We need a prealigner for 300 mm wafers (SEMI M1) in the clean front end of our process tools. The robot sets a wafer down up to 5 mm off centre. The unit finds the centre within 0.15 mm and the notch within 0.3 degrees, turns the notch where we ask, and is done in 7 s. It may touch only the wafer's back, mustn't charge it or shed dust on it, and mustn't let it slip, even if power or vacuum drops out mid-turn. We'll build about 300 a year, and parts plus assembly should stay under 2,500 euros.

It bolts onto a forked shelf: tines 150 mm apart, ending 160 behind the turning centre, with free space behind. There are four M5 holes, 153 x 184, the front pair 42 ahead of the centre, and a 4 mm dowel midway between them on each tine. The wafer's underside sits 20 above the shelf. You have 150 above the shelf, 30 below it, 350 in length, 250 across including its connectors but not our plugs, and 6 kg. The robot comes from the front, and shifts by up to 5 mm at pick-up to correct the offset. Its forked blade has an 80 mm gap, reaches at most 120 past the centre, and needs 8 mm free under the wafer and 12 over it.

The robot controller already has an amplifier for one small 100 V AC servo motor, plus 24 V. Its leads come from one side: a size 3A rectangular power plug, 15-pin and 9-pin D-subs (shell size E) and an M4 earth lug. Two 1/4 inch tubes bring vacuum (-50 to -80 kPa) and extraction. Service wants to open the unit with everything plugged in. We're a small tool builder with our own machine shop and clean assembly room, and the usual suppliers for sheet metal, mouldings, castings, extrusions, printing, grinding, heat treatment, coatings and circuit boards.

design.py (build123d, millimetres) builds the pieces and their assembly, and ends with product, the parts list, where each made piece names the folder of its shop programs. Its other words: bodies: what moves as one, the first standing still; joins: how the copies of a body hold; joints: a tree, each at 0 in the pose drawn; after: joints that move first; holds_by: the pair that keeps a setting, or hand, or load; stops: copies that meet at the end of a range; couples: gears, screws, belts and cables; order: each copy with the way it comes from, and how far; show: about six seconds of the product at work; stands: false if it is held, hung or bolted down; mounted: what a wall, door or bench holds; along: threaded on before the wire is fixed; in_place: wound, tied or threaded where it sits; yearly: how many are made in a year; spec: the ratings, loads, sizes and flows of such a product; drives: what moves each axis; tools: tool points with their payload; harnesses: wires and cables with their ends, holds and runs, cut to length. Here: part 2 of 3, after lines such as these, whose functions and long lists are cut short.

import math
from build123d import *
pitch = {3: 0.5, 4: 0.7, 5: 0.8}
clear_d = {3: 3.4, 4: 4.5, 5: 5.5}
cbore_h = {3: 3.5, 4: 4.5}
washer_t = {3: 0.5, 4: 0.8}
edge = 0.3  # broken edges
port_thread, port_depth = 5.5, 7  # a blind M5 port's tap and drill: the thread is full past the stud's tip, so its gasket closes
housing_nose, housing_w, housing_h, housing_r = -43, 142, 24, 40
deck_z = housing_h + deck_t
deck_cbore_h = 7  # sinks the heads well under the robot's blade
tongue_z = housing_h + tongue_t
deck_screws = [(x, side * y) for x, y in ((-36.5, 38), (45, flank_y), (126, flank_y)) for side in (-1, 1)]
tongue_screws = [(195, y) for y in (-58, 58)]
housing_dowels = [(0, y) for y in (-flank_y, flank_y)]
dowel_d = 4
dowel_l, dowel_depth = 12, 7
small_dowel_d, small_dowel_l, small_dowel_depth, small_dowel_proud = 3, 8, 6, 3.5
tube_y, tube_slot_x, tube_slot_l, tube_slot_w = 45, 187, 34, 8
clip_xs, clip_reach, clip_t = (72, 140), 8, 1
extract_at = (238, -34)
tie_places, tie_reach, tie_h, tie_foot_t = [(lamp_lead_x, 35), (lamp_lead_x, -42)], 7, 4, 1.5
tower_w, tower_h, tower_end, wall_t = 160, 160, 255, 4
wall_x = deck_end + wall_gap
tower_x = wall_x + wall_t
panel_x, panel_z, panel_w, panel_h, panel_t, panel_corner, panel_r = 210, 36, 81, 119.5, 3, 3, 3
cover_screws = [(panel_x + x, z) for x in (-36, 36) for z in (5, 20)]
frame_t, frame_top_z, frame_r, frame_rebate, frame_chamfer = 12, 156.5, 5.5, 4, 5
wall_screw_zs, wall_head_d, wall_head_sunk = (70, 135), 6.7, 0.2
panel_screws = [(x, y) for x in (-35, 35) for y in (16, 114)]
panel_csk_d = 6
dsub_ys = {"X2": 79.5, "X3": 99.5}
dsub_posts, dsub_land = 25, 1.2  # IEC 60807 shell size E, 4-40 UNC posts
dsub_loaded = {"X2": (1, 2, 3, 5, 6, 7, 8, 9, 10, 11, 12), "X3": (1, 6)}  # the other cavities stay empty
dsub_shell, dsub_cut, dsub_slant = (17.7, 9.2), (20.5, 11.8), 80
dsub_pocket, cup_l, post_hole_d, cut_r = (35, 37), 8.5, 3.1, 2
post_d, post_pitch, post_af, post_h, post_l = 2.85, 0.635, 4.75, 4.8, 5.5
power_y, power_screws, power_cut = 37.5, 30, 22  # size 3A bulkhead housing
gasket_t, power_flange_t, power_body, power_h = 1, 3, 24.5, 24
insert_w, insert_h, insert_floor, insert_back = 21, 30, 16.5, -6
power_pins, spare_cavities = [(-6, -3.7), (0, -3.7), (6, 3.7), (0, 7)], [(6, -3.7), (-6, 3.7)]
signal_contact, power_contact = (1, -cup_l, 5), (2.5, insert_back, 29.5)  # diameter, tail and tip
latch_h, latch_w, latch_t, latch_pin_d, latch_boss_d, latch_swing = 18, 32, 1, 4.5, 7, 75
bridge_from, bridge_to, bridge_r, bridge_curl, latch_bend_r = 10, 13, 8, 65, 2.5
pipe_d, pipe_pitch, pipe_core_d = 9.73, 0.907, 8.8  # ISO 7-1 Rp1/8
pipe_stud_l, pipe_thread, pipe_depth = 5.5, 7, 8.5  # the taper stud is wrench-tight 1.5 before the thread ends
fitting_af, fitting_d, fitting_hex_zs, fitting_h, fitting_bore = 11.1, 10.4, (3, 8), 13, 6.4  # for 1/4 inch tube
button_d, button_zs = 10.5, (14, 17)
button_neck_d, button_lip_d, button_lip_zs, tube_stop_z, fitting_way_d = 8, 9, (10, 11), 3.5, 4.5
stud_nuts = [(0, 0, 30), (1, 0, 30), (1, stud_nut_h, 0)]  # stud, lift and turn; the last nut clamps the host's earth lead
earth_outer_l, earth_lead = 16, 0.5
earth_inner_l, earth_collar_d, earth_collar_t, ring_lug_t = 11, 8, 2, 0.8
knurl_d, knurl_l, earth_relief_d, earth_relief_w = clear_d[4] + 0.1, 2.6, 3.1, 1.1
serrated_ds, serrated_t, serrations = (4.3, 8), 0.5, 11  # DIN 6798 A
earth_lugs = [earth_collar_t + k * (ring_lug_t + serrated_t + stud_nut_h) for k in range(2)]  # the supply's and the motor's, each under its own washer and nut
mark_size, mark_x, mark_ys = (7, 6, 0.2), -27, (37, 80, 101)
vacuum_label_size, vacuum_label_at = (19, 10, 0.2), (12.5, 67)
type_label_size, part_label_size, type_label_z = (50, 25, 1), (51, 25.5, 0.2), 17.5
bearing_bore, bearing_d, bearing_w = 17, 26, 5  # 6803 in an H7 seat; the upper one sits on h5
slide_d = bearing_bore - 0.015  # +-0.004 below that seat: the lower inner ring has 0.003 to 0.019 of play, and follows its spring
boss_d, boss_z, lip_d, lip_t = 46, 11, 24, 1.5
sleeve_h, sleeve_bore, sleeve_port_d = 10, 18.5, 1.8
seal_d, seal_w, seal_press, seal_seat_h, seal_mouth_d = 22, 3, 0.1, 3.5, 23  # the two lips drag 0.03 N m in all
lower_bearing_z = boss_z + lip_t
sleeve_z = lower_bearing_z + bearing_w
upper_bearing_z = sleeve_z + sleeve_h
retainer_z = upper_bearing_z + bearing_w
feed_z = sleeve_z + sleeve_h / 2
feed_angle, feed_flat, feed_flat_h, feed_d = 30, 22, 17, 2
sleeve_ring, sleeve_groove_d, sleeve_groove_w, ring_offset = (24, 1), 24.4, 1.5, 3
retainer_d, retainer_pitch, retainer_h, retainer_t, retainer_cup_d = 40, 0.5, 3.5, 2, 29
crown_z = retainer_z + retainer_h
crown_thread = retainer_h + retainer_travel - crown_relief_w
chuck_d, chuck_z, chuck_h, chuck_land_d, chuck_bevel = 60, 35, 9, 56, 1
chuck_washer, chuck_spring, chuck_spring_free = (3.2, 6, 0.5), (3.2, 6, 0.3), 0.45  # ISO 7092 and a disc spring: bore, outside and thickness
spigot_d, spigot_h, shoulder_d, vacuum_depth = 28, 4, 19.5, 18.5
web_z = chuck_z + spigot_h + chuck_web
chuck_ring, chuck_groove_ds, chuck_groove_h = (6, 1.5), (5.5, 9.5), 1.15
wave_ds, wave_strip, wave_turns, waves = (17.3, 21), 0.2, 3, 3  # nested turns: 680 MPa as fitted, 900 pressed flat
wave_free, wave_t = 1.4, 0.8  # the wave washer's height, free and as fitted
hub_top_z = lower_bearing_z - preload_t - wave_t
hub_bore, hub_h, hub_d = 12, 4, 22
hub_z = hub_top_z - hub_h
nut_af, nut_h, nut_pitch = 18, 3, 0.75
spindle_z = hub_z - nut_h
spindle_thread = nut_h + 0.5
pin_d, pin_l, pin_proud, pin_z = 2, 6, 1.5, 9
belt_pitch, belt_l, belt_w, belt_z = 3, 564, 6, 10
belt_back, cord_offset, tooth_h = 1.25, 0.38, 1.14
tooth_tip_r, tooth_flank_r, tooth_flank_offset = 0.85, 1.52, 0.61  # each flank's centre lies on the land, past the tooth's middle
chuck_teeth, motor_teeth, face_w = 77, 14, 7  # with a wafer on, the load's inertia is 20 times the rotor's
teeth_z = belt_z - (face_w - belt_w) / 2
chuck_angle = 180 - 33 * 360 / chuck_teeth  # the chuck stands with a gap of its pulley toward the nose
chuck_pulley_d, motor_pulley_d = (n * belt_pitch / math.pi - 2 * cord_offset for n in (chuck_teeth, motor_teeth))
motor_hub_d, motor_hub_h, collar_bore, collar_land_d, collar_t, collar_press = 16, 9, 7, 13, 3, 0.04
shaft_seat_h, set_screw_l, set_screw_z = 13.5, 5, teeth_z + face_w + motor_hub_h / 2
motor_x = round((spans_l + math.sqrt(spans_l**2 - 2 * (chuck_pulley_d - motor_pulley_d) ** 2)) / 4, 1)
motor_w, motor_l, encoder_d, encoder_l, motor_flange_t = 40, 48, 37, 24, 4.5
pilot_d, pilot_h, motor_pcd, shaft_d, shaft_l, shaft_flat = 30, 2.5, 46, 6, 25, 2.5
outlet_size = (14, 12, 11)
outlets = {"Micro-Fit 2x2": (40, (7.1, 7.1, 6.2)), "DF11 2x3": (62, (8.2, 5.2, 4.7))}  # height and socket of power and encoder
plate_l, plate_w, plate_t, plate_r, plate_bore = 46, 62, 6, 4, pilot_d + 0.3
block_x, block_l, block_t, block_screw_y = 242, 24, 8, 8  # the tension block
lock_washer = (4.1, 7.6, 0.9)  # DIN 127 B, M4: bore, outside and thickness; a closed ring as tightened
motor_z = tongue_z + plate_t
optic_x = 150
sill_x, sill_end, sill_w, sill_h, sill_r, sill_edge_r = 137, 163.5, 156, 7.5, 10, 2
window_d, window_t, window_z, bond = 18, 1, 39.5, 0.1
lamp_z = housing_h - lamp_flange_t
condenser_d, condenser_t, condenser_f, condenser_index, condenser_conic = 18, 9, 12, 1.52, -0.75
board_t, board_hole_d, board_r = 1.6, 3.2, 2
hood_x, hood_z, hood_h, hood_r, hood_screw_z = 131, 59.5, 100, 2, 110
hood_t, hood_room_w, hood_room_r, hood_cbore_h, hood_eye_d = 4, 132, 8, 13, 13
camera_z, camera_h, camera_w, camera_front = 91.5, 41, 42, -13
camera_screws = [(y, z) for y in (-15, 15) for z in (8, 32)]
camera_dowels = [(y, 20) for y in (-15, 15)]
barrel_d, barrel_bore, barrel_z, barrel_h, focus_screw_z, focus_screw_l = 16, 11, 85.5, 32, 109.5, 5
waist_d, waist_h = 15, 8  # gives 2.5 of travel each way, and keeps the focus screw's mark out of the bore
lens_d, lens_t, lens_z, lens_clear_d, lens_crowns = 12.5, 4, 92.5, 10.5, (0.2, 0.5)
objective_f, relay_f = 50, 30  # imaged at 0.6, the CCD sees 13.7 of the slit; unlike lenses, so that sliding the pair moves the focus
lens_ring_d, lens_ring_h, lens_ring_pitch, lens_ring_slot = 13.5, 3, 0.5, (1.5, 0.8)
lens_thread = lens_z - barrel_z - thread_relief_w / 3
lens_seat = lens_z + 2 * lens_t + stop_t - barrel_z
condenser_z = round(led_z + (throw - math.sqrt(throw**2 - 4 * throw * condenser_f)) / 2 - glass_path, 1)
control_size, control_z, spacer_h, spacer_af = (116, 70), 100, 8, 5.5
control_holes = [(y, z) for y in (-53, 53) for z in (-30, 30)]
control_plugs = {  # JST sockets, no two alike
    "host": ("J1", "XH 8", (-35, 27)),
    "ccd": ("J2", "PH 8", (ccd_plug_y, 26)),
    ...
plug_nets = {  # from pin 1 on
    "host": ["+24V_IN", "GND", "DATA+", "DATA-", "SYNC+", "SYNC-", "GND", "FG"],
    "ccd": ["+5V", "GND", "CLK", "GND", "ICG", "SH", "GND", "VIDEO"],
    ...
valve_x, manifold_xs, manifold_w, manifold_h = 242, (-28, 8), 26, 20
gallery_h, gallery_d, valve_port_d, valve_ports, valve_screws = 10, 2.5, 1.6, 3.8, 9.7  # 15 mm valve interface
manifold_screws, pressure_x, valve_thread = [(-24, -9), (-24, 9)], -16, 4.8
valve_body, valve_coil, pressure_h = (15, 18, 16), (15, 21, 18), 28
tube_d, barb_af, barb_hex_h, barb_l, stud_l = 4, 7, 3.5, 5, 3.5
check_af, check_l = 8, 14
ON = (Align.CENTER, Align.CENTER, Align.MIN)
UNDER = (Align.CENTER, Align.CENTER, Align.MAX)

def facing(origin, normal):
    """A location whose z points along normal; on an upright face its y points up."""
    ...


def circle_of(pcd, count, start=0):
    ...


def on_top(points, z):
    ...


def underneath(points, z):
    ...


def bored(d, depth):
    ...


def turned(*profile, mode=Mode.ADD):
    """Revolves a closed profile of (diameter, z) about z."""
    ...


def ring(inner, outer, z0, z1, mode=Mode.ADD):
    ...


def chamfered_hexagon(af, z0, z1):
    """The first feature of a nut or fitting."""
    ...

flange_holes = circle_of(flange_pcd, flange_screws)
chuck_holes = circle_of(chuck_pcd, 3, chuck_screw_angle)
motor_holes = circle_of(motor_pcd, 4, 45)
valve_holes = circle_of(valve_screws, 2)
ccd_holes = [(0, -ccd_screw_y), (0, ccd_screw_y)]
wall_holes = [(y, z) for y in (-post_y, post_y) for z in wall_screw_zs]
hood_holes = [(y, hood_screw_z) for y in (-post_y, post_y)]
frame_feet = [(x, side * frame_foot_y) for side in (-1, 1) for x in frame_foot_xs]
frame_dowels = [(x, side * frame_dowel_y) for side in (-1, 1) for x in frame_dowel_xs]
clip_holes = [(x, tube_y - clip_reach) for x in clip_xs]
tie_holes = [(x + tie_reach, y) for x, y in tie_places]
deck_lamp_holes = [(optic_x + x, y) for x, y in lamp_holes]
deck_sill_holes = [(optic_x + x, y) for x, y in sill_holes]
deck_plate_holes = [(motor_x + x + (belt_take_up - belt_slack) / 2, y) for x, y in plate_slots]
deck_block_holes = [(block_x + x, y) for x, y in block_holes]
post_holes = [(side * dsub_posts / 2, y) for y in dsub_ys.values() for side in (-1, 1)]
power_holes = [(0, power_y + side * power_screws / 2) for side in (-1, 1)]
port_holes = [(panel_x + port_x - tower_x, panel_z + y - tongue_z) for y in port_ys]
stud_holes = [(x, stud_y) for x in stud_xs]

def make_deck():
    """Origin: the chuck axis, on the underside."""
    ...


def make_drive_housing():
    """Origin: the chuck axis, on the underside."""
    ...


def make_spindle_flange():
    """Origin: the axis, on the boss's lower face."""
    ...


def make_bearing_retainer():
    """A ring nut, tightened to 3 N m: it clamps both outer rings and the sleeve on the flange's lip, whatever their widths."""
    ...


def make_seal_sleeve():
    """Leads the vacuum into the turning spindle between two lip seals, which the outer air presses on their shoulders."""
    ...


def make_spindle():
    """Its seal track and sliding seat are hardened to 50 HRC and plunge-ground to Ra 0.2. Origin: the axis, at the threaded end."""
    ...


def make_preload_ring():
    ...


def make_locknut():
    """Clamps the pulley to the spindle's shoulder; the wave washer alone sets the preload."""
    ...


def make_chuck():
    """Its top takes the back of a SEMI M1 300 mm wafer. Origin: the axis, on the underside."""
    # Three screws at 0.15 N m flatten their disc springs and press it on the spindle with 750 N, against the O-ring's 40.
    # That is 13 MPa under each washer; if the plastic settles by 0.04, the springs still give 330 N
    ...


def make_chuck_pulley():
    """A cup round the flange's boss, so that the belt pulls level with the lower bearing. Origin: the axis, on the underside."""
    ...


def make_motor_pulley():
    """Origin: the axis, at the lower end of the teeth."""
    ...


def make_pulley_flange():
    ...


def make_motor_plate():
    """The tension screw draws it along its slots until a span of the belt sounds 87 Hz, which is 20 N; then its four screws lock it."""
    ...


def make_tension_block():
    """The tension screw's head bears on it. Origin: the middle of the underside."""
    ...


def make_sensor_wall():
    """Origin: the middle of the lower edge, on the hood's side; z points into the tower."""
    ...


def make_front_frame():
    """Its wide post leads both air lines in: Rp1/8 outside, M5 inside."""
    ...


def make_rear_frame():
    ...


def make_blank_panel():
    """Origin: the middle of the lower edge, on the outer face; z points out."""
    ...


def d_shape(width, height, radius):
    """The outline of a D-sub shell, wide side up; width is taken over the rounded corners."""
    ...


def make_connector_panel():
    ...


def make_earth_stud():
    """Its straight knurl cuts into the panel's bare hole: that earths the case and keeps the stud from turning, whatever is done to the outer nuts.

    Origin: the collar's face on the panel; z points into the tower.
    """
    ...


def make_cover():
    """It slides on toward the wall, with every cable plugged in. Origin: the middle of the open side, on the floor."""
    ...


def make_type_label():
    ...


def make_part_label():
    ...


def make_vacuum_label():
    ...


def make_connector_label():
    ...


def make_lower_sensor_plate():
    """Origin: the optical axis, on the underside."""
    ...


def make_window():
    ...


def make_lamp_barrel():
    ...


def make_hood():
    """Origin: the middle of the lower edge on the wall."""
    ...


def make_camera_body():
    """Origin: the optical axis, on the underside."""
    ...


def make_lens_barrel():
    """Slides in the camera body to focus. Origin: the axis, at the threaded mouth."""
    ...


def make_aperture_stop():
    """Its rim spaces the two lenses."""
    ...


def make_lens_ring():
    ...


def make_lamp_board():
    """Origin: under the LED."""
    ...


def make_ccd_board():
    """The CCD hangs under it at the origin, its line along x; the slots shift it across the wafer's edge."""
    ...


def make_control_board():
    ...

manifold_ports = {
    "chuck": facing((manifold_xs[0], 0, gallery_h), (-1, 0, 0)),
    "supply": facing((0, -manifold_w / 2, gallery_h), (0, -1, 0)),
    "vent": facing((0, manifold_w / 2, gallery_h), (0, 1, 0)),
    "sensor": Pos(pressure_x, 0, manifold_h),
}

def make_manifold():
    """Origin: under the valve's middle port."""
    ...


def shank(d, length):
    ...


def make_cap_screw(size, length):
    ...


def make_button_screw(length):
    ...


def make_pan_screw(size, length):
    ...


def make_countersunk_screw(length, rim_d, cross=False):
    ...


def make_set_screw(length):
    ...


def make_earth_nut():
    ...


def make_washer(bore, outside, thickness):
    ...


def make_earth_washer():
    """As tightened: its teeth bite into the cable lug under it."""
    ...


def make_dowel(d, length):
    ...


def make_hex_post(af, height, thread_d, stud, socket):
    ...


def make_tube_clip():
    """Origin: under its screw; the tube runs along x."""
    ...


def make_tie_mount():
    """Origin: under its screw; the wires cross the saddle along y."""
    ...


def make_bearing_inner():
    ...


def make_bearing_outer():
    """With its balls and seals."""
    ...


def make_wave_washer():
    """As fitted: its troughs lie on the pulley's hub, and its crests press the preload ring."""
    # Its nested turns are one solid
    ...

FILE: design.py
def make_rotary_seal():
    """As fitted, open toward the outer air. Origin: the axis, on its heel."""
    # The spring and the locking ring in its groove are left out
    heel, lip, outside = bearing_bore + 0.4, slide_d, seal_d + seal_press
    with BuildPart() as seal:
        turned((heel, 0), (outside, 0), (outside, seal_w), (seal_d - 1, seal_w), (seal_d - 1, 1), (heel + 1, 1), (lip + 1, seal_w),
               (heel, seal_w), (lip, seal_w - 0.4), (lip, seal_w - 1), (heel, 1))
    return seal.part


def make_o_ring(bore, cord):
    # The cord is drawn round; its groove squeezes it
    with BuildPart() as o_ring:
        Torus((bore + cord) / 2, cord / 2)
    return o_ring.part


def make_motor_case():
    """Origin: the middle of the mounting face; the shaft points down."""
    with BuildPart() as case:
        with BuildSketch():
            RectangleRounded(motor_w, motor_w, 2)
        extrude(amount=motor_l)
        with BuildSketch(Plane.XY.offset(motor_flange_t)):
            with PolarLocations(motor_pcd / 2 + 4, 4, 45):
                SlotCenterToCenter(8, 8.4)
        extrude(amount=motor_l, mode=Mode.SUBTRACT)
        turned((0, motor_l), (encoder_d, motor_l), (encoder_d, motor_l + encoder_l - 1), (encoder_d - 2, motor_l + encoder_l), (0, motor_l + encoder_l))
        Cylinder(pilot_d / 2, pilot_h, align=UNDER)
        for z, socket in outlets.values():
            with Locations((0, -motor_w / 2, z)):
                Box(*outlet_size)
            with Locations(facing((0, -(motor_w + outlet_size[1]) / 2, z), (0, -1, 0))):
                Box(*socket, align=UNDER, mode=Mode.SUBTRACT)
        with Locations(motor_holes):
            Hole(clear_d[4] / 2)
        ring(0, shaft_d + 0.2, -pilot_h, 10.1, Mode.SUBTRACT)
    return case.part


def make_motor_shaft():
    with BuildPart() as shaft:
        turned((0, 10), (shaft_d - 0.01, 10), (shaft_d - 0.01, 0.5 - shaft_l), (shaft_d - 1, -shaft_l), (0, -shaft_l))
        with BuildSketch(Plane.XY.offset(-shaft_l)):
            with PolarLocations(shaft_flat + 1, 2, 0, 180):
                Rectangle(2, shaft_d)
        extrude(amount=16, mode=Mode.SUBTRACT)
    return shaft.part


def make_belt():
    """Origin: the chuck axis, on the lower edge."""
    # The small radii at the teeth's roots are left out
    big, small = chuck_pulley_d / 2, motor_pulley_d / 2
    slant = math.asin((big - small) / motor_x)
    normal, along = Vector(math.sin(slant), math.cos(slant)), Vector(math.cos(slant), -math.sin(slant))

    def loop(grow, mode):
        a, b = normal * (big + grow), Vector(motor_x, 0) + normal * (small + grow)
        with BuildLine() as path:
            ThreePointArc(a, (-big - grow, 0), (a.X, -a.Y))
            Line((a.X, -a.Y), (b.X, -b.Y))
            ThreePointArc((b.X, -b.Y), (motor_x + small + grow, 0), b)
            Line(b, a)
        make_face(path.edges(), mode=mode)

    def land(run):
        """The place on the belt's inside that lies run along the cord from the nose; its x points to the belt's back."""
        wrap, free = (math.pi / 2 + slant) * (big + cord_offset), motor_x * math.cos(slant)
        if run < wrap:
            return Rot(0, 0, 180 - math.degrees(run / (big + cord_offset))) * Pos(big, 0)
        if run < wrap + free:
            return Pos(normal * big + along * (run - wrap)) * Rot(0, 0, 90 - math.degrees(slant))
        return Pos(motor_x, 0) * Rot(0, 0, math.degrees((belt_l / 2 - run) / (small + cord_offset))) * Pos(small, 0)

    blend = math.atan2(tooth_h - tooth_tip_r, tooth_flank_offset)
    foot, shoulder = tooth_flank_r - tooth_flank_offset, (-tooth_flank_r * math.sin(blend), tooth_flank_r * math.cos(blend) - tooth_flank_offset)
    with BuildSketch() as tooth:
        with BuildLine():
            RadiusArc((-tooth_h, 0), shoulder, tooth_tip_r)
            RadiusArc(shoulder, (0, foot), tooth_flank_r)
            Polyline((0, foot), (cord_offset, foot), (cord_offset, 0))
            mirror(about=Plane.XZ)
        make_face()
    with BuildSketch() as teeth:
        with Locations([land(run) for run in range(0, belt_l // 2 + 1, belt_pitch)]):
            add(tooth.sketch)
        mirror(about=Plane.XZ)
    with BuildPart() as belt:
        with BuildSketch():
            loop(belt_back, Mode.ADD)
            loop(0, Mode.SUBTRACT)
            add(teeth.sketch)
        extrude(amount=belt_w)
    return belt.part


# Bought: optics

def make_condenser():
    """Origin: the middle of its flat face, toward the LED."""
    crown_r = condenser_f * (condenser_index - 1)
    radii = [condenser_d / 2 * k / 6 for k in range(7)]
    roots = [math.sqrt(crown_r**2 - (1 + condenser_conic) * r**2) for r in radii]
    asphere = [(r, condenser_t - r**2 / (crown_r + root)) for r, root in zip(radii, roots)]
    with BuildPart() as lens:
        with BuildSketch(Plane.XZ):
            with BuildLine():
                Polyline(asphere[0], (0, 0), (radii[-1], 0), asphere[-1])
                Spline(asphere, tangents=[(1, 0), (roots[-1], -radii[-1])])
            make_face()
        revolve(axis=Axis.Z)
    return lens.part


def make_doublet():
    """A cemented doublet with ground lands. Origin: the land of its flatter face."""
    # Both focal lengths share this outline
    clear, rim, low, high = lens_clear_d / 2, lens_d / 2, -lens_crowns[0], lens_t + lens_crowns[1]
    with BuildPart() as lens:
        with BuildSketch(Plane.XZ):
            with BuildLine():
                TangentArc((0, low), (clear, 0), tangent=(1, 0))
                Polyline((clear, 0), (rim, 0), (rim, lens_t), (clear, lens_t))
                TangentArc((0, high), (clear, lens_t), tangent=(1, 0))
                Line((0, high), (0, low))
            make_face()
        revolve(axis=Axis.Z)
    return lens.part


# Bought: vacuum. An M5 fitting's origin is the middle of its sealing face; its stud points down.

def make_barb():
    tip = barb_hex_h + barb_l
    with BuildPart() as barb:
        chamfered_hexagon(barb_af, 0, barb_hex_h)
        shank(5, stud_l)
        turned((0, barb_hex_h), (2.7, barb_hex_h), (2.7, tip - 2.5), (3.3, tip - 2.5), (2.4, tip), (0, tip))
        Hole(1.8 / 2)
    return barb.part


def make_fitting_body():
    """Push-in for 1/4 inch tube. Origin: where its R1/8 stud enters the port, wrench-tight."""
    stroke = button_zs[0] - fitting_h
    pressed, caught = button_lip_zs[0] - stroke, button_lip_zs[1]
    with BuildPart() as body:
        chamfered_hexagon(fitting_af, *fitting_hex_zs)
        turned((0, fitting_hex_zs[1]), (fitting_d, fitting_hex_zs[1]), (fitting_d, fitting_h - edge), (fitting_d - 2 * edge, fitting_h), (0, fitting_h))
        Cylinder(pipe_d / 2, fitting_hex_zs[0], align=ON)
        shank(pipe_d, pipe_stud_l)
        turned((0, tube_stop_z), (fitting_bore, tube_stop_z), (fitting_bore, pressed), (button_lip_d, pressed), (button_lip_d, caught),
               (button_neck_d, caught), (button_neck_d, fitting_h), (0, fitting_h), mode=Mode.SUBTRACT)
        Hole(fitting_way_d / 2)
    return body.part


def make_release_button():
    with BuildPart() as button:
        ring(fitting_bore, button_lip_d, *button_lip_zs)
        ring(fitting_bore, button_neck_d, button_lip_zs[1], button_zs[0])
        ring(fitting_bore, button_d, *button_zs)
        fillet(button.edges().group_by(Axis.Z)[-1], 0.5)
    return button.part


def make_check_valve():
    """Lets air out toward the supply only."""
    # Its poppet is left out
    with BuildPart() as valve:
        add(make_hex_post(check_af, check_l, 5, stud_l, port_thread))
        Hole(gallery_d / 2)
    return valve.part


def make_vent_filter():
    with BuildPart() as vent:
        chamfered_hexagon(8, 0, 3)
        turned((0, 3), (6.5, 3), (5.5, 5), (0, 5))
        shank(5, stud_l)
        ring(0, gallery_d, -stud_l, 3.5, Mode.SUBTRACT)
    return vent.part


def make_valve():
    """Origin: the middle port, on the gasket."""
    with BuildPart() as valve:
        with Locations((0, -(valve_body[1] + valve_coil[1]) / 2, 0.5)):
            Box(*valve_coil, align=ON)
        fillet(valve.edges().filter_by(Axis.Y), 2)
        Box(*valve_body, align=ON)
        with Locations((0, valve_body[1] / 4, valve_body[2])):
            Cylinder(1.5, 1, align=ON)  # manual override
        with Locations(valve_holes):
            Hole(board_hole_d / 2)
        with Locations(underneath([(0, k * valve_ports) for k in (-1, 0, 1)], 0)):
            bored(valve_port_d, 5)
    return valve.part


def make_pressure_sensor():
    with BuildPart() as sensor:
        chamfered_hexagon(12, 0, 6)
        turned((0, 6), (12, 6), (12, pressure_h - 2), (6, pressure_h), (0, pressure_h))
        shank(5, stud_l)
        ring(0, 1, -stud_l, 2, Mode.SUBTRACT)
    return sensor.part


# Bought: connectors

dsub_pins = {
    "X2": [((k - 2) * 2.29 + shift, y) for y, shift in ((1.98, 0.25), (0, -0.89), (-1.98, 0.25)) for k in range(5)],
    "X3": [((k - (n - 1) / 2) * 2.77, y) for y, n in ((1.42, 5), (-1.42, 4)) for k in range(n)],
}


def make_dsub_shell():
    """Origin: the middle of the flange's front face."""
    with BuildPart() as shell:
        with BuildSketch():
            RectangleRounded(30.8, 12.5, 1)
        extrude(amount=-0.8)
        extrude(d_shape(*dsub_shell, 2.7), 6, dir=(0, 0, 1))
        extrude(d_shape(19.3, 10.7, 2.7), 4.5, dir=(0, 0, -1))
        extrude(d_shape(*(v - 0.8 for v in dsub_shell), 2.3), 6, both=True, mode=Mode.SUBTRACT)
        extrude(d_shape(*dsub_shell, 2.7), 3.5, dir=(0, 0, -1), mode=Mode.SUBTRACT)
        with GridLocations(dsub_posts, 0, 2, 1):
            Cylinder(2.4, 4, align=UNDER)
            Hole(post_d / 2)
    return shell.part


def make_dsub_insulator(name):
    with BuildPart() as insulator:
        extrude(d_shape(*(v - 0.8 for v in dsub_shell), 2.3), 5.5, dir=(0, 0, -1))
        extrude(d_shape(*dsub_shell, 2.7), 3.5, dir=(0, 0, -1))
        with Locations(dsub_pins[name]):
            add(make_contact(*signal_contact), mode=Mode.SUBTRACT)
    return insulator.part


def make_contact(d, z0, z1):
    with BuildPart() as contact:
        ring(0, d, z0, z1)
        fillet(contact.edges().filter_by(GeomType.CIRCLE).sort_by(Axis.Z)[-1], 0.4 * d)
        ring(0, d + 0.6, -3.5, -2)  # retaining collar
    return contact.part


def power_flange(grow):
    """The outline of the bulkhead housing's flange, with its opening and screw holes."""
    half, side, tip = 14 + grow, 13.5 + grow / 2, 20.5 + grow
    with BuildSketch(mode=Mode.PRIVATE) as outline:
        Polygon((half, -side), (half, side), (0, tip), (-half, side), (-half, -side), (0, -tip), align=None)
        fillet(outline.vertices(), 4)
        RectangleRounded(insert_w, insert_w, 2.5, mode=Mode.SUBTRACT)
        with GridLocations(0, power_screws, 1, 2):
            Circle(clear_d[3] / 2, mode=Mode.SUBTRACT)
    return outline.sketch


def make_power_gasket():
    with BuildPart() as gasket:
        extrude(power_flange(0.6), gasket_t)
    return gasket.part


def make_power_housing():
    """Origin of all the power connector's parts: its middle, on the panel's face."""
    with BuildPart() as housing:
        with BuildSketch(Plane.XY.offset(gasket_t)):
            add(power_flange(0))
        extrude(amount=power_flange_t)
        with BuildSketch(Plane.XY.offset(gasket_t)):
            RectangleRounded(power_body + 2, power_body - 0.3, 3.5)
        extrude(amount=power_h - gasket_t)
        with Locations((0, 0, latch_h)):
            Cylinder(latch_pin_d / 2, latch_w + 2, rotation=(0, 90, 0))
            Cylinder(latch_boss_d / 2, latch_w - 2 * latch_t - 0.2, rotation=(0, 90, 0))
        with BuildSketch():
            RectangleRounded(insert_w, insert_w, 2.5)
        extrude(amount=power_h, mode=Mode.SUBTRACT)
    return housing.part


def make_power_insert():
    with BuildPart() as insert:
        with BuildSketch(Plane.XY.offset(insert_back)):
            RectangleRounded(insert_w, insert_w, 2.5)
        extrude(amount=insert_h - insert_back)
        with BuildSketch(Plane.XY.offset(insert_floor)):
            RectangleRounded(insert_w - 2.4, insert_w - 2.4, 1.5)
            with Locations((0, -insert_w / 2)):
                Rectangle(6.5, 6, mode=Mode.SUBTRACT)  # polarising key
        extrude(amount=insert_h, mode=Mode.SUBTRACT)
        with BuildSketch(Plane.XY.offset(insert_floor)):
            with GridLocations(6, 7.4, 3, 2):
                Rectangle(5, 5.6)
        extrude(amount=1)
        with Locations(power_pins + spare_cavities):
            add(make_contact(*power_contact), mode=Mode.SUBTRACT)
    return insert.part


def make_latch():
    """A pressed stirrup with two rollers. Origin: its pivot; its side is drawn outward from the panel and upward."""
    # The rollers turn on their rivets, but are one piece with it here
    side = Plane((0, 0, 0), x_dir=(0, 0, 1), z_dir=(-1, 0, 0))
    top, roller = insert_w / 2 + latch_t, (16, -13)
    bend = top - latch_bend_r
    with BuildPart() as latch:
        with BuildSketch(side.offset(latch_w / 2 - latch_t)):
            with BuildLine():
                ThreePointArc((5, 5), (0, -7), (-3.5, 6))
                ThreePointArc((-3.5, 6), (3, 8.3), (bridge_from, bend))
                Line((bridge_from, bend), (bridge_to, bend))
                curl = JernArc((bridge_to, bend), (1, 0), bridge_r - latch_bend_r, -bridge_curl)
                Line(curl @ 1, (21, 3))
                ThreePointArc((21, 3), (23, -5), (20, -14.5))
                ThreePointArc((20, -14.5), (15.5, -17), (12, -13.5))
                Polyline((12, -13.5), (12.5, -3.5), (15, -3.5), (17, -9), (18.5, -8.5), (18.5, -2), (16, 3.5), (13, 6), (8, 6), (5, 5))
            make_face()
            Circle(latch_pin_d / 2 + 0.05, mode=Mode.SUBTRACT)
        extrude(amount=latch_t)
        for d, inner, outer in ((10.5, 2.6, 1), (6, 3.4, 2.6), (3.5, 0, -0.7)):  # roller, rivet head and rivet tail, from the outer face
            with BuildSketch(side.offset(latch_w / 2 - inner)):
                with Locations(roller):
                    Circle(d / 2)
            extrude(amount=inner - outer)
        mirror(about=Plane.YZ)
        with BuildSketch(Plane.XY.offset(bridge_to)) as bridge:
            with Locations((0, top / 2)):
                RectangleRounded(latch_w, top, latch_bend_r)
                RectangleRounded(latch_w - 2 * latch_t, top - 2 * latch_t, latch_bend_r - latch_t, mode=Mode.SUBTRACT)
            Rectangle(latch_w, 2 * (bend - latch_t), mode=Mode.SUBTRACT)
        extrude(bridge.sketch, bridge_from - bridge_to)
        revolve(bridge.sketch.faces(), Axis((0, top - bridge_r, bridge_to), (1, 0, 0)), bridge_curl)
    return latch.part


# Where the modules stand
turn = Rot(0, 0, chuck_angle)
front_panel = facing((panel_x, -tower_w / 2, panel_z), (0, -1, 0))
rear_panel = facing((panel_x, tower_w / 2, panel_z), (0, 1, 0))
front_frame = Pos(tower_x, panel_t - tower_w / 2, tongue_z)
port_names = ("extraction port", "vacuum port")
port_places = [front_frame * facing((x, 0, z), (0, -1, 0)) for x, z in port_holes]
power_place = front_panel * Pos(0, power_y)
stud_seats = [front_panel * place for place in underneath(stud_holes, -panel_t)]
earth_lug_tops = [stud_seats[1] * Pos(0, 0, z + ring_lug_t) for z in earth_lugs]
outer_nuts = [front_panel * Pos(*stud_holes[stud], lift) * Rot(0, 0, a) for stud, lift, a in stud_nuts]
inner_nuts = [lug * Pos(0, 0, serrated_t) for lug in earth_lug_tops]
dsub_places = {name: front_panel * Pos(0, y, -dsub_land) for name, y in dsub_ys.items()}
motor_place = Pos(motor_x, 0, motor_z)
manifold_place = Pos(valve_x, tube_y, tongue_z)
control_place = facing((tower_x + spacer_h, 0, control_z), (1, 0, 0))
ccd_z = camera_z + camera_h
inner_ports = {name: place * facing((0, 0, -frame_t), (0, 0, -1)) for name, place in zip(port_names, port_places)}
seal_places = [facing((0, 0, feed_z + way * (sleeve_h / 2 - seal_seat_h)), (0, 0, way)) for way in (-1, 1)]
barb_places = {
    "spindle": Rot(0, 0, feed_angle) * facing((feed_flat, 0, feed_z), (1, 0, 0)),
    "chuck": manifold_place * manifold_ports["chuck"],
    "supply": manifold_place * manifold_ports["supply"],
    "belt room": Pos(*extract_at, tongue_z),
    "extraction port": inner_ports["extraction port"],
    "vacuum port": inner_ports["vacuum port"] * Pos(0, 0, check_l),
}

if __name__ == "__main__":
    m3 = {length: make_cap_screw(3, length) for length in (6, 8, 10, 12, 16, 20, 25, 30)}
    m4 = {length: make_cap_screw(4, length) for length in (10, 12, 14)}
    m5 = make_cap_screw(5, 12)
    pan, button, set_screw = make_pan_screw(3, 6), make_button_screw(6), make_set_screw(set_screw_l)
    wall_screw, panel_screw = make_countersunk_screw(10, wall_head_d), make_countersunk_screw(8, panel_csk_d, cross=True)
    washer_3, washer_4 = make_washer(3.2, 7, washer_t[3]), make_washer(4.3, 9, washer_t[4])
    housing_dowel, small_dowel = make_dowel(dowel_d, dowel_l), make_dowel(small_dowel_d, small_dowel_l)
    inner_ring, outer_ring = make_bearing_inner(), make_bearing_outer()
    rotary_seal, sleeve_seal = make_rotary_seal(), make_o_ring(*sleeve_ring)
    small_washer, disc_spring = make_washer(*chuck_washer), make_washer(*chuck_spring)
    spacer, jack_post = make_hex_post(spacer_af, spacer_h, 3, wall_t, 5.5), make_hex_post(post_af, post_h, post_d, post_l, 4)
    barb, fitting, release, clip, earth_nut = make_barb(), make_fitting_body(), make_release_button(), make_tube_clip(), make_earth_nut()
    tie_mount, earth_washer, motor_washer = make_tie_mount(), make_earth_washer(), make_washer(*lock_washer)
    shell, signal_pin, power_pin = make_dsub_shell(), make_contact(*signal_contact), make_contact(*power_contact)
    window, doublet, connector_label = make_window(), make_doublet(), make_connector_label()

    assembly = Compound(children=[
        Pos(0, 0, housing_h) * make_deck(),  # Deck-1
        Pos(0, 0, 0) * make_drive_housing(),  # Drive housing-1
        *[place * m5 for place in on_top(deck_screws + tongue_screws, deck_z - deck_cbore_h)],  # Housing screw
        *[place * housing_dowel for place in on_top(housing_dowels, housing_h - dowel_l / 2)],  # Housing dowel

        Pos(0, 0, boss_z) * make_spindle_flange(),  # Spindle flange-1
        *[place * m3[6] for place in on_top(flange_holes, deck_z - cbore_h[3])],  # Flange screw
        *[Pos(0, 0, z) * outer_ring for z in (lower_bearing_z, upper_bearing_z)],  # Bearing outer ring
        *[Pos(0, 0, z) * inner_ring for z in (lower_bearing_z, upper_bearing_z)],  # Bearing inner ring
        Pos(0, 0, sleeve_z) * Rot(0, 0, feed_angle) * make_seal_sleeve(),  # Seal sleeve-1
        *[place * rotary_seal for place in seal_places],  # Rotary seal
        *[Pos(0, 0, feed_z + z) * sleeve_seal for z in (-ring_offset, ring_offset)],  # Sleeve O-ring
        Pos(0, 0, retainer_z) * make_bearing_retainer(),  # Bearing retainer-1
        turn * Pos(0, 0, spindle_z) * make_spindle(),  # Spindle-1
        Pos(0, 0, hub_top_z + wave_t) * make_preload_ring(),  # Preload ring-1
        Pos(0, 0, hub_top_z) * make_wave_washer(),  # Wave washer-1
        turn * facing((hub_bore / 2 + pin_proud - pin_l, 0, pin_z), (1, 0, 0)) * make_dowel(pin_d, pin_l),  # Drive pin-1
        turn * Pos(0, 0, hub_z) * make_chuck_pulley(),  # Chuck pulley-1
        turn * Pos(0, 0, spindle_z) * make_locknut(),  # Locknut-1
        Pos(0, 0, chuck_z + spigot_h - chuck_groove_h / 2) * make_o_ring(*chuck_ring),  # Chuck O-ring-1
        turn * Pos(0, 0, chuck_z) * make_chuck(),  # Chuck-1
        *[turn * place * small_washer for place in on_top(chuck_holes, web_z)],  # Chuck washer
        *[turn * place * disc_spring for place in on_top(chuck_holes, web_z + chuck_washer[2])],  # Chuck spring washer
        *[turn * place * button for place in on_top(chuck_holes, web_z + chuck_washer[2] + chuck_spring[2])],  # Chuck screw

        Pos(motor_x, 0, tongue_z) * make_motor_plate(),  # Motor plate-1
        *[place * washer_4 for place in on_top(deck_plate_holes, motor_z)],  # Plate washer
        *[place * m4[14] for place in on_top(deck_plate_holes, motor_z + washer_t[4])],  # Plate screw
        Pos(block_x, 0, tongue_z) * make_tension_block(),  # Tension block-1
        *[place * m3[16] for place in on_top(deck_block_holes, tongue_z + block_t)],  # Block screw
        facing((block_x + block_t / 2, 0, tongue_z + plate_t / 2), (1, 0, 0)) * m3[16],  # Tension screw-1
        motor_place * make_motor_case(),  # Motor case-1
        motor_place * make_motor_shaft(),  # Motor shaft-1
        *[motor_place * place * motor_washer for place in on_top(motor_holes, motor_flange_t)],  # Motor washer
        *[motor_place * place * m4[10] for place in on_top(motor_holes, motor_flange_t + lock_washer[2])],  # Motor screw
        Pos(motor_x, 0, teeth_z) * make_motor_pulley(),  # Motor pulley-1
        Pos(motor_x, 0, teeth_z - collar_t) * make_pulley_flange(),  # Pulley flange-1
        *[Pos(motor_x, 0) * Rot(0, 0, a) * facing((shaft_flat + set_screw_l, 0, set_screw_z), (1, 0, 0)) * set_screw for a in (0, 90)],  # Pulley set screw
        Pos(0, 0, belt_z) * make_belt(),  # Belt-1

        facing((wall_x, 0, tongue_z), (1, 0, 0)) * make_sensor_wall(),  # Sensor wall-1
        *[facing((wall_x + wall_head_sunk, y, z), (-1, 0, 0)) * wall_screw for y, z in wall_holes],  # Wall screw
        front_frame * make_front_frame(),  # Front frame-1
        Pos(tower_x, tower_w / 2 - panel_t, tongue_z) * make_rear_frame(),  # Rear frame-1
        *[place * m4[12] for place in underneath(frame_feet, housing_h + cbore_h[4])],  # Frame screw
        *[place * small_dowel for place in underneath(frame_dowels, tongue_z + small_dowel_proud)],  # Frame dowel
        front_panel * make_connector_panel(),  # Connector panel-1
        rear_panel * make_blank_panel(),  # Blank panel-1
        *[panel * Pos(x, y) * panel_screw for panel in (front_panel, rear_panel) for x, y in panel_screws],  # Panel screw
        Pos(tower_x, 0, 0) * make_cover(),  # Cover-1
        *[facing((x, side * (tower_w / 2 - cbore_h[3]), z), (0, side, 0)) * m3[8] for side in (-1, 1) for x, z in cover_screws],  # Cover screw
        facing((panel_x, -tower_w / 2, type_label_z), (0, -1, 0)) * make_type_label(),  # Type label-1
        facing((panel_x, tower_w / 2, type_label_z), (0, 1, 0)) * make_part_label(),  # Part label-1
        front_panel * Pos(*vacuum_label_at) * make_vacuum_label(),  # Vacuum label-1
        *[front_panel * Pos(mark_x, y) * connector_label for y in mark_ys],  # Connector label

        Pos(optic_x, 0, deck_z) * make_lower_sensor_plate(),  # Lower sensor plate-1

        *[place * m3[10] for place in on_top(deck_sill_holes, deck_z + sill_h - cbore_h[3])],  # Sensor plate screw
        *[Pos(optic_x, 0, z) * window for z in (window_z, hood_z)],  # Window
        Pos(optic_x, 0, lamp_z) * make_lamp_barrel(),  # Lamp barrel-1
        Pos(optic_x, 0, condenser_z) * make_condenser(),  # Condenser lens-1
        Pos(optic_x, 0, lamp_z - board_t) * make_lamp_board(),  # Lamp board-1
        *[place * m3[12] for place in underneath(deck_lamp_holes, lamp_z - board_t)],  # Lamp screw
        Pos(wall_x, 0, hood_z) * make_hood(),  # Hood-1
        *[facing((hood_x + hood_cbore_h, y, z), (-1, 0, 0)) * m3[30] for y, z in hood_holes],  # Hood screw
        Pos(optic_x, 0, camera_z) * make_camera_body(),  # Camera body-1
        *[facing((tower_x, y, camera_z + z), (1, 0, 0)) * m3[10] for y, z in camera_screws],  # Camera screw
        *[facing((wall_x + small_dowel_proud, y, camera_z + z), (-1, 0, 0)) * small_dowel for y, z in camera_dowels],  # Camera dowel
        Pos(optic_x, 0, barrel_z) * make_lens_barrel(),  # Lens barrel-1
        Pos(optic_x, 0, lens_z) * doublet,  # Objective lens-1
        facing((optic_x, 0, barrel_z + lens_seat), (0, 0, -1)) * doublet,  # Relay lens-1
        Pos(optic_x, 0, lens_z + lens_t) * make_aperture_stop(),  # Aperture stop-1
        Pos(optic_x, 0, lens_z - lens_ring_h) * make_lens_ring(),  # Lens ring-1
        facing((optic_x - waist_d / 2 - focus_screw_l, 0, focus_screw_z), (-1, 0, 0)) * make_set_screw(focus_screw_l),  # Focus screw-1
        Pos(optic_x, 0, ccd_z) * make_ccd_board(),  # CCD board-1
        *[Pos(optic_x, 0) * place * washer_3 for place in on_top(ccd_holes, ccd_z + board_t)],  # CCD washer
        *[Pos(optic_x, 0) * place * m3[8] for place in on_top(ccd_holes, ccd_z + board_t + washer_t[3])],  # CCD screw
        control_place * make_control_board(),  # Control board-1
        *[control_place * place * spacer for place in on_top(control_holes, -spacer_h)],  # Board spacer
        *[control_place * place * pan for place in on_top(control_holes, board_t)],  # Board screw

        manifold_place * make_manifold(),  # Manifold-1
        *[manifold_place * place * m3[25] for place in on_top(manifold_screws, manifold_h)],  # Manifold screw
        manifold_place * Pos(0, 0, manifold_h) * make_valve(),  # Solenoid valve-1
        *[manifold_place * place * m3[20] for place in on_top(valve_holes, manifold_h + valve_body[2])],  # Valve screw
        manifold_place * manifold_ports["sensor"] * make_pressure_sensor(),  # Pressure sensor-1
        manifold_place * manifold_ports["vent"] * make_vent_filter(),  # Vent filter-1
        inner_ports["vacuum port"] * make_check_valve(),  # Check valve-1
        *[place * barb for place in barb_places.values()],  # Barb fitting
        *[place * Rot(0, 0, 180) * clip for place in underneath(clip_holes, housing_h)],  # Tube clip
        *[place * pan for place in underneath(clip_holes, housing_h - 2 * clip_t)],  # Clip screw
        *[place * tie_mount for place in on_top(tie_holes, tongue_z)],  # Tie mount
        *[place * pan for place in on_top(tie_holes, tongue_z + tie_foot_t)],  # Tie mount screw
        *[place * fitting for place in port_places],  # Push-in fitting
        *[place * release for place in port_places],  # Release button

        power_place * make_power_gasket(),  # X1 gasket-1
        power_place * make_power_housing(),  # X1 housing-1
        power_place * make_power_insert(),  # X1 insert-1
        *[power_place * Pos(x, y) * power_pin for x, y in power_pins],  # X1 contact
        power_place * Pos(0, 0, latch_h) * make_latch(),  # X1 latch-1
        *[front_panel * place * m3[8] for place in on_top(power_holes, gasket_t + power_flange_t)],  # X1 screw
        dsub_places["X2"] * shell,  # X2 shell-1
        dsub_places["X2"] * make_dsub_insulator("X2"),  # X2 insulator-1
        *[dsub_places["X2"] * Pos(*dsub_pins["X2"][n - 1]) * signal_pin for n in dsub_loaded["X2"]],  # X2 contact
        dsub_places["X3"] * shell,  # X3 shell-1
        dsub_places["X3"] * make_dsub_insulator("X3"),  # X3 insulator-1
        *[dsub_places["X3"] * Pos(*dsub_pins["X3"][n - 1]) * signal_pin for n in dsub_loaded["X3"]],  # X3 contact
        *[front_panel * Pos(x, y) * Rot(0, 0, 30) * jack_post for x, y in post_holes],  # Jack post
        stud_seats[0] * Pos(0, 0, serrated_t + ring_lug_t) * make_pan_screw(4, 10),  # Screen stud-1
        stud_seats[1] * make_earth_stud(),  # Earth stud-1
        *[place * earth_washer for place in (stud_seats[0], *earth_lug_tops)],  # Earth washer
        *[place * earth_nut for place in outer_nuts + inner_nuts],  # Earth nut
    ])


def made(name, material="aluminium 6061-T6", finish="#2b2a2a anodised aluminium", **more):
    return {name: {"folder": name.lower().replace(" ", "_"), "material": material, "finish": finish, **more}}


def standard(size, *names, finish="stainless steel"):
    return {name: {"bought": size, "finish": finish} for name in names}


def bought(name, what, material, finish, grams, **more):
    return {name: {"bought": what, "material": material, "finish": finish, "grams": grams, **more}}


def thread(male, d, lead, z0, z1, x=0):
    return {"male": male, "d": d, "pitch": lead, "from": [x, 0, z0], "to": [x, 0, z1]}


def copies(name, count, first=1):
    return [f"{name}-{k}" for k in range(first, first + count)]


def put(what, way=None, travel=30):
    step = {"put": [what] if isinstance(what, str) else what}
    return step | {"from": list(way), "travel": travel} if way else step


def point(place, *local):
    return [round(v, 2) for v in (place * Pos(*local)).position]


def barb_end(name):
    place = barb_places[name]
    return {"on": f"Barb fitting-{list(barb_places).index(name) + 1}", "by": "fitting", "at": point(place, 0, 0, barb_hex_h + barb_l), "out": list(Plane(place).z_dir)}


def in_barb(name):
    return point(barb_places[name], 0, 0, barb_hex_h + barb_l - 1)


def suction(start, end, bar):
    return {"of": "vacuum", "bar": bar, "in": start, "out": end, "bore": 1.5}


def tube(name, start, end, after, run, **more):
    return {"name": name, "after": after, "ends": {"a": barb_end(start), "b": barb_end(end)}, "runs": [["a", *run, "b"]],
            "cables": [{"kind": "PU hose 4x2.5", "d": tube_d, "from": "a", "to": "b"}], **more}


def motor_plug(kind):
    return {"on": "Motor case-1", "by": kind, "at": point(motor_place, 0, -(motor_w + outlet_size[1]) / 2, outlets[kind][0]), "out": FRONT, "row": RIGHT}


def control_plug(name):
    return {"board": "Control board-1", "ref": control_plugs[name][0]}


def manifold_lead(copy, x, y, height):
    return {"on": copy, "by": "lead", "at": point(manifold_place, x, y, manifold_h + height), "out": ABOVE, "row": REAR}


def pin_to_pin(name, gauge, colours, amps):
    """The wires from one of the control board's plugs to the end of the same name."""
    return [[net, f"board.{k}", f"{name}.{k}", f"{gauge} {colour}", amps] for k, (net, colour) in enumerate(zip(plug_nets[name], colours), 1)]


def tie(number, bundle_d):
    return {"tie": f"Tie mount-{number}", "at": [*tie_places[number - 1], tongue_z + tie_h + bundle_d / 2], "along": REAR}


def stud_ring(copy, stud, lift, out):
    return {"on": copy, "by": "ring M4", "at": point(stud_seats[stud], 0, 0, lift), "out": out, "row": REAR}


def dsub_cups(name):
    place = dsub_places[name]
    return {"on": f"{name} insulator-1", "by": "solder", "at": point(place, 0, 0, -cup_l), "out": REAR,
            "pins": {str(n): point(place, *dsub_pins[name][n - 1], -cup_l) for n in dsub_loaded[name]}}


def dsub_parts(name):
    return [f"{name} shell-1", f"{name} insulator-1", *copies(f"{name} contact", len(dsub_loaded[name]))]


ABOVE, BELOW, FRONT, REAR, LEFT, RIGHT = (0, 0, 1), (0, 0, -1), (0, -1, 0), (0, 1, 0), (-1, 0, 0), (1, 0, 0)
feed_way, pin_way = ((*circle_of(2, 1, angle)[0], 0) for angle in (feed_angle, chuck_angle))
port_stud = [thread(True, 5, pitch[5], 0, -stud_l)]
post_nuts = [thread(False, post_d, post_pitch, 0, -4, side * dsub_posts / 2) for side in (-1, 1)]
servo = "AC servo motor 30 W 100 V 0.095 N m 3000 rpm, 40 mm frame, rotor 0.025 kg cm2 for loads to 30 times that, with 17-bit encoder"
power_plug = "heavy-duty connector size 3A, bulkhead housing with latch and male insert, 5 crimp cavities and a screw terminal for earth, 230 V 16 A"
dsub = {name: f"D-sub connector, {ways} male, removable crimp contacts, 4-40 clinch nuts" for name, ways in (("X2", "high density 15-way"), ("X3", "9-way"))}
push_in = "push-in fitting for 1/4 inch tube, R1/8 stud with sealant"
port_bars = dict(zip(port_names, (-0.03, -0.8)))
reduction, belt_efficiency, motor_torque = chuck_teeth / motor_teeth, 0.95, 0.095

# The amplifier's settings, at the chuck. At -50 kPa the wafer holds 0.23 N m
ramp = 50  # rad/s2 for every start and stop, the emergency stop too: 0.07 N m on the wafer
torque_limit = 0.18  # N m

product = {
    "name": "300 mm wafer prealigner",
    "yearly": 300,
    "pieces": {
        **made("Deck"),
        **made("Drive housing"),
        **made("Spindle flange", finish="#48484a anodised aluminium",
               threads=[thread(False, retainer_d, retainer_pitch, crown_z - boss_z, crown_z - boss_z - crown_thread)]),
        **made("Bearing retainer", "stainless steel 303", "stainless steel", threads=[thread(True, retainer_d, retainer_pitch, 0, retainer_h)]),
        **made("Seal sleeve", "stainless steel 303", "stainless steel"),
        **made("Spindle", "stainless steel 420", "stainless steel", threads=[thread(True, hub_bore, nut_pitch, 0, spindle_thread)]),
        **made("Preload ring", "stainless steel 303", "stainless steel"),
        **made("Locknut", "stainless steel 303", "stainless steel", threads=[thread(False, hub_bore, nut_pitch, 0, nut_h)]),
        **made("Chuck", "PEEK ESD", "#3c3d42 plastic"),
        **made("Chuck pulley", finish="aluminium"),
        **made("Motor pulley", finish="aluminium"),
        **made("Pulley flange", finish="aluminium"),
        **made("Motor plate", "stainless steel 304", "stainless steel"),
        **made("Tension block", finish="aluminium"),
        **made("Sensor wall"),
        **made("Front frame"),
        **made("Rear frame"),
        **made("Connector panel"),
        **made("Earth stud", "stainless steel 303", "stainless steel", threads=[
            thread(True, 4, pitch[4], -knurl_l - earth_relief_w, -earth_outer_l),
            thread(True, 4, pitch[4], earth_collar_t + earth_relief_w, earth_collar_t + earth_inner_l)]),
        **made("Blank panel"),
        **made("Cover", "aluminium A356", "#2b2a2a paint"),
        **made("Type label", "PET", "white plastic"),
        **made("Part label", "PET", "white plastic"),
        **made("Vacuum label", "PET", "white plastic"),
        **made("Connector label", "PET", "white plastic"),
        **made("Lower sensor plate"),
        **made("Window", "borosilicate glass 3.3", "clear"),
        **made("Lamp barrel"),
        **made("Hood"),
        **made("Camera body"),
        **made("Lens barrel", threads=[thread(False, lens_ring_d, lens_ring_pitch, 0, lens_thread)]),
        **made("Aperture stop"),
        **made("Lens ring", threads=[thread(True, lens_ring_d, lens_ring_pitch, 0, lens_ring_h)]),
        **made("Lamp board", "FR4", "green plastic"),
        **made("CCD board", "FR4", "green plastic"),
        **made("Control board", "FR4", "green plastic"),
        **made("Manifold", finish="aluminium"),
        **standard("ISO4762 M3x6", "Flange screw"),
        **standard("ISO4762 M3x8", "Cover screw", "CCD screw", "X1 screw"),
        **standard("ISO4762 M3x10", "Sensor plate screw", "Camera screw"),
        **standard("ISO4762 M3x12", "Lamp screw"),
        **standard("ISO4762 M3x16", "Block screw", "Tension screw"),
        **standard("ISO4762 M3x20", "Valve screw"),
        **standard("ISO4762 M3x25", "Manifold screw"),
        **standard("ISO4762 M3x30", "Hood screw"),
        **standard("ISO4762 M4x10", "Motor screw"),
        **standard("ISO4762 M4x12", "Frame screw"),
        **standard("ISO4762 M4x14", "Plate screw"),
        **standard("ISO4762 M5x12", "Housing screw"),
        **standard("ISO7380 M3x6", "Chuck screw"),
        **standard("ISO10642 M3x10", "Wall screw"),
        **standard("ISO7045 M3x6", "Board screw", "Clip screw", "Tie mount screw"),
        **standard("ISO7045 M4x10", "Screen stud"),
        **standard(f"ISO4026 M3x{focus_screw_l}", "Focus screw"),
        **standard(f"ISO4026 M3x{set_screw_l}", "Pulley set screw"),
        **standard("ISO4032 M4", "Earth nut"),
        **standard("ISO7089 M3", "CCD washer"),
        **standard("ISO7089 M4", "Plate washer"),
        **standard(f"ISO2338 {dowel_d}x{dowel_l}", "Housing dowel"),
        **standard(f"ISO2338 {small_dowel_d}x{small_dowel_l}", "Camera dowel", "Frame dowel"),
        **standard(f"ISO2338 {pin_d}x{pin_l}", "Drive pin"),
        **standard("BEARING 6803", "Bearing inner ring", "Bearing outer ring"),
        **standard("ORING 24x1", "Sleeve O-ring", finish="black rubber FKM"),
        **standard("ORING 6x1.5", "Chuck O-ring", finish="black rubber FKM"),
        **bought("Panel screw", "countersunk cross-recess screw ISO 7046 M3x8", "stainless steel 304", "stainless steel", 0.5, threads=[thread(True, 3, pitch[3], -1.5, -8)]),
        **bought("Earth washer", "serrated lock washer DIN 6798 A, M4", "stainless steel 304", "stainless steel", 0.12),
        **bought("Motor washer", "spring lock washer DIN 127 B, M4", "stainless steel 304", "stainless steel", 0.2),
        **bought("Chuck washer", "small plain washer ISO 7092, M3", "stainless steel 304", "stainless steel", 0.08),
        **bought("Chuck spring washer", f"disc spring washer {chuck_spring[1]} x {chuck_spring[0]} x {chuck_spring[2]}, free height {chuck_spring_free}, 140 N pressed flat",
                 "stainless spring steel 301", "stainless steel", 0.05),
        **bought("Rotary seal", f"PTFE rotary lip seal {bearing_bore}x{seal_d}x{seal_w} for vacuum, dry running, with light spring and locking ring", "PTFE", "#4a4a4a plastic", 0.8),
        **bought("Wave washer", f"bearing preload wave spring washer {wave_ds[0]} x {wave_ds[1]}, {wave_turns} nested turns of {wave_strip}, free height {wave_free}, 30 N at {wave_t}",
                 "stainless spring steel 17-7PH", "stainless steel", 0.5),
        **bought("Board spacer", "hexagon spacer M3 x 8, male and female, stud 4 long", "brass C360", "nickel", 1.5,
                 threads=[thread(True, 3, pitch[3], 0, -wall_t), thread(False, 3, pitch[3], spacer_h, spacer_h - 5.5)]),
        **bought("Jack post", "D-sub jack post 4-40 UNC", "brass C360", "nickel", 0.8, threads=[thread(True, post_d, post_pitch, 0, -post_l)]),
        **bought("Tube clip", "nylon P-clip for 4 mm tube", "PA6", "white plastic", 0.3),
        **bought("Tie mount", "nylon cable tie mount for an M3 screw", "PA6", "white plastic", 0.3),
        **bought("Motor case", servo, "aluminium A380", "black paint", 335),
        **bought("Motor shaft", servo, "steel C45", "steel", 8),
        **bought("Belt", f"toothed belt {belt_l}-3GT-{belt_w}, polyurethane with aramid cord", "rubber PU", "black rubber", 8),
        **bought("Condenser lens", f"aspheric condenser lens {condenser_d} mm, f {condenser_f}, {condenser_t} thick, crown glass n {condenser_index}, conic {condenser_conic}",
                 "glass", "clear", 3.5),
        **bought("Objective lens", f"achromatic lens {lens_d} mm, f {objective_f}", "glass", "clear", 2),
        **bought("Relay lens", f"achromatic lens {lens_d} mm, f {relay_f}", "glass", "clear", 2),
        **bought("Solenoid valve", "three-port vacuum solenoid valve 15 mm, normally open, 24 V 1 W, with gasket and leads", "PBT-GF30", "light grey plastic", 35),
        **bought("Pressure sensor", "vacuum pressure sensor 0 to -101 kPa, 24 V, 1 to 5 V output, M5 stud with gasket", "PBT-GF30", "grey plastic", 12, threads=port_stud),
        **bought("Vent filter", "sintered vent filter M5 with gasket", "stainless steel 316", "stainless steel", 2, threads=port_stud),
        **bought("Check valve", "vacuum check valve, opens at 2 kPa, M5 stud with gasket and M5 socket", "brass C360", "nickel", 6,
                 threads=[*port_stud, thread(False, 5, pitch[5], check_l, check_l - port_thread)]),
        **bought("Barb fitting", "barb fitting for 4 x 2.5 tube, M5 stud with gasket", "brass C360", "nickel", 1.7, threads=port_stud),
        **bought("Push-in fitting", push_in, "brass C360", "brass", 7, threads=[thread(True, pipe_d, pipe_pitch, 0, -pipe_stud_l)]),
        **bought("Release button", push_in, "acetal (POM)", "#f07322 plastic", 0.3),
        **bought("X1 gasket", power_plug, "rubber NBR", "black rubber", 0.7),
        **bought("X1 housing", power_plug, "zinc", "#8d9096 paint", 25),
        **bought("X1 insert", power_plug, "PC V0", "#b5b299 plastic", 10),
        **bought("X1 contact", power_plug, "brass C360", "gold", 1),
        **bought("X1 latch", power_plug, "stainless steel 304", "stainless steel", 11),
        **bought("X2 shell", dsub["X2"], "steel DC01", "nickel", 4, threads=post_nuts),
        **bought("X2 insulator", dsub["X2"], "PBT-GF30 V0", "black plastic", 1),
        **bought("X2 contact", dsub["X2"], "brass C360", "gold", 0.1),
        **bought("X3 shell", dsub["X3"], "steel DC01", "nickel", 4, threads=post_nuts),
        **bought("X3 insulator", dsub["X3"], "PBT-GF30 V0", "black plastic", 1),
        **bought("X3 contact", dsub["X3"], "brass C360", "gold", 0.1),
    },
    "bodies": {
        "frame": ["Deck-1"],
        "spindle": ["Spindle-1", "Chuck-1", "Chuck O-ring-1", *copies("Chuck washer", 3), *copies("Chuck spring washer", 3), *copies("Chuck screw", 3),
                    *copies("Bearing inner ring", 2), "Preload ring-1", "Wave washer-1", "Drive pin-1", "Chuck pulley-1", "Locknut-1"],
        "rotor": ["Motor shaft-1", "Motor pulley-1", "Pulley flange-1", *copies("Pulley set screw", 2)],
        "latch": ["X1 latch-1"],
    },
    "joins": [
        *[[dowel, "Drive housing-1", "press"] for dowel in copies("Housing dowel", 2)],
        *[[dowel, "Camera body-1", "press"] for dowel in copies("Camera dowel", 2)],
        *[[dowel, "Deck-1", "press"] for dowel in copies("Frame dowel", 4)],
        *[[seal, "Seal sleeve-1", "press"] for seal in copies("Rotary seal", 2)],
        *[[button, body, "snap"] for button, body in zip(copies("Release button", 2), copies("Push-in fitting", 2))],
        *[[fastener, "Spindle-1", "glue"] for fastener in ("Locknut-1", *copies("Chuck screw", 3))],  # a thread locker that hand tools undo
        *[[screw, "Motor pulley-1", "glue"] for screw in copies("Pulley set screw", 2)],  # the same thread locker
        ["Bearing retainer-1", "Spindle flange-1", "glue"],  # the same thread locker
        ["Drive pin-1", "Spindle-1", "press"],
        ["Earth stud-1", "Connector panel-1", "press"],
        ["Pulley flange-1", "Motor pulley-1", "press"],
        ["Window-1", "Lower sensor plate-1", "glue"],
        ["Window-2", "Hood-1", "glue"],
        ["Condenser lens-1", "Lamp barrel-1", "glue"],
        *[[film, "Cover-1", "glue"] for film in ("Type label-1", "Part label-1")],
        *[[film, "Connector panel-1", "glue"] for film in ("Vacuum label-1", *copies("Connector label", 3))],
    ],
    "joints": [
        {"name": "chuck", "type": "hinge", "on": "frame", "moves": "spindle", "at": [0, 0, feed_z], "axis": [0, 0, 1]},
        {"name": "motor", "type": "hinge", "on": "frame", "moves": "rotor", "at": [motor_x, 0, motor_z], "axis": [0, 0, 1]},
        {"name": "X1 latch", "type": "hinge", "on": "frame", "moves": "latch", "at": [panel_x, -tower_w / 2 - latch_h, panel_z + power_y],
         "axis": [-1, 0, 0], "range": [0, latch_swing], "holds_by": "hand"},  # loose until a plug is in; then its rollers snap over the plug's pins
    ],
    "stops": [
        {"joint": "X1 latch", "at": 0, "between": ["X1 latch-1", "X1 insert-1"]},
        {"joint": "X1 latch", "at": latch_swing, "between": ["X1 latch-1", "X1 housing-1"]},
    ],
    "couples": [{"follows": "motor", "drive": "chuck", "ratio": reduction, "between": ["Motor pulley-1", "Chuck pulley-1"], "belt": "Belt-1"}],
    "drives": [{"joint": "chuck", "by": ["Motor case-1", "Motor shaft-1"], "rated": round(motor_torque * reduction * belt_efficiency, 2),
                "peak": round(3 * motor_torque * reduction * belt_efficiency, 2), "speed": 720, "brake": False,
                "acceleration": round(math.degrees(ramp)), "braking": round(math.degrees(ramp)), "torque_limit": torque_limit}],
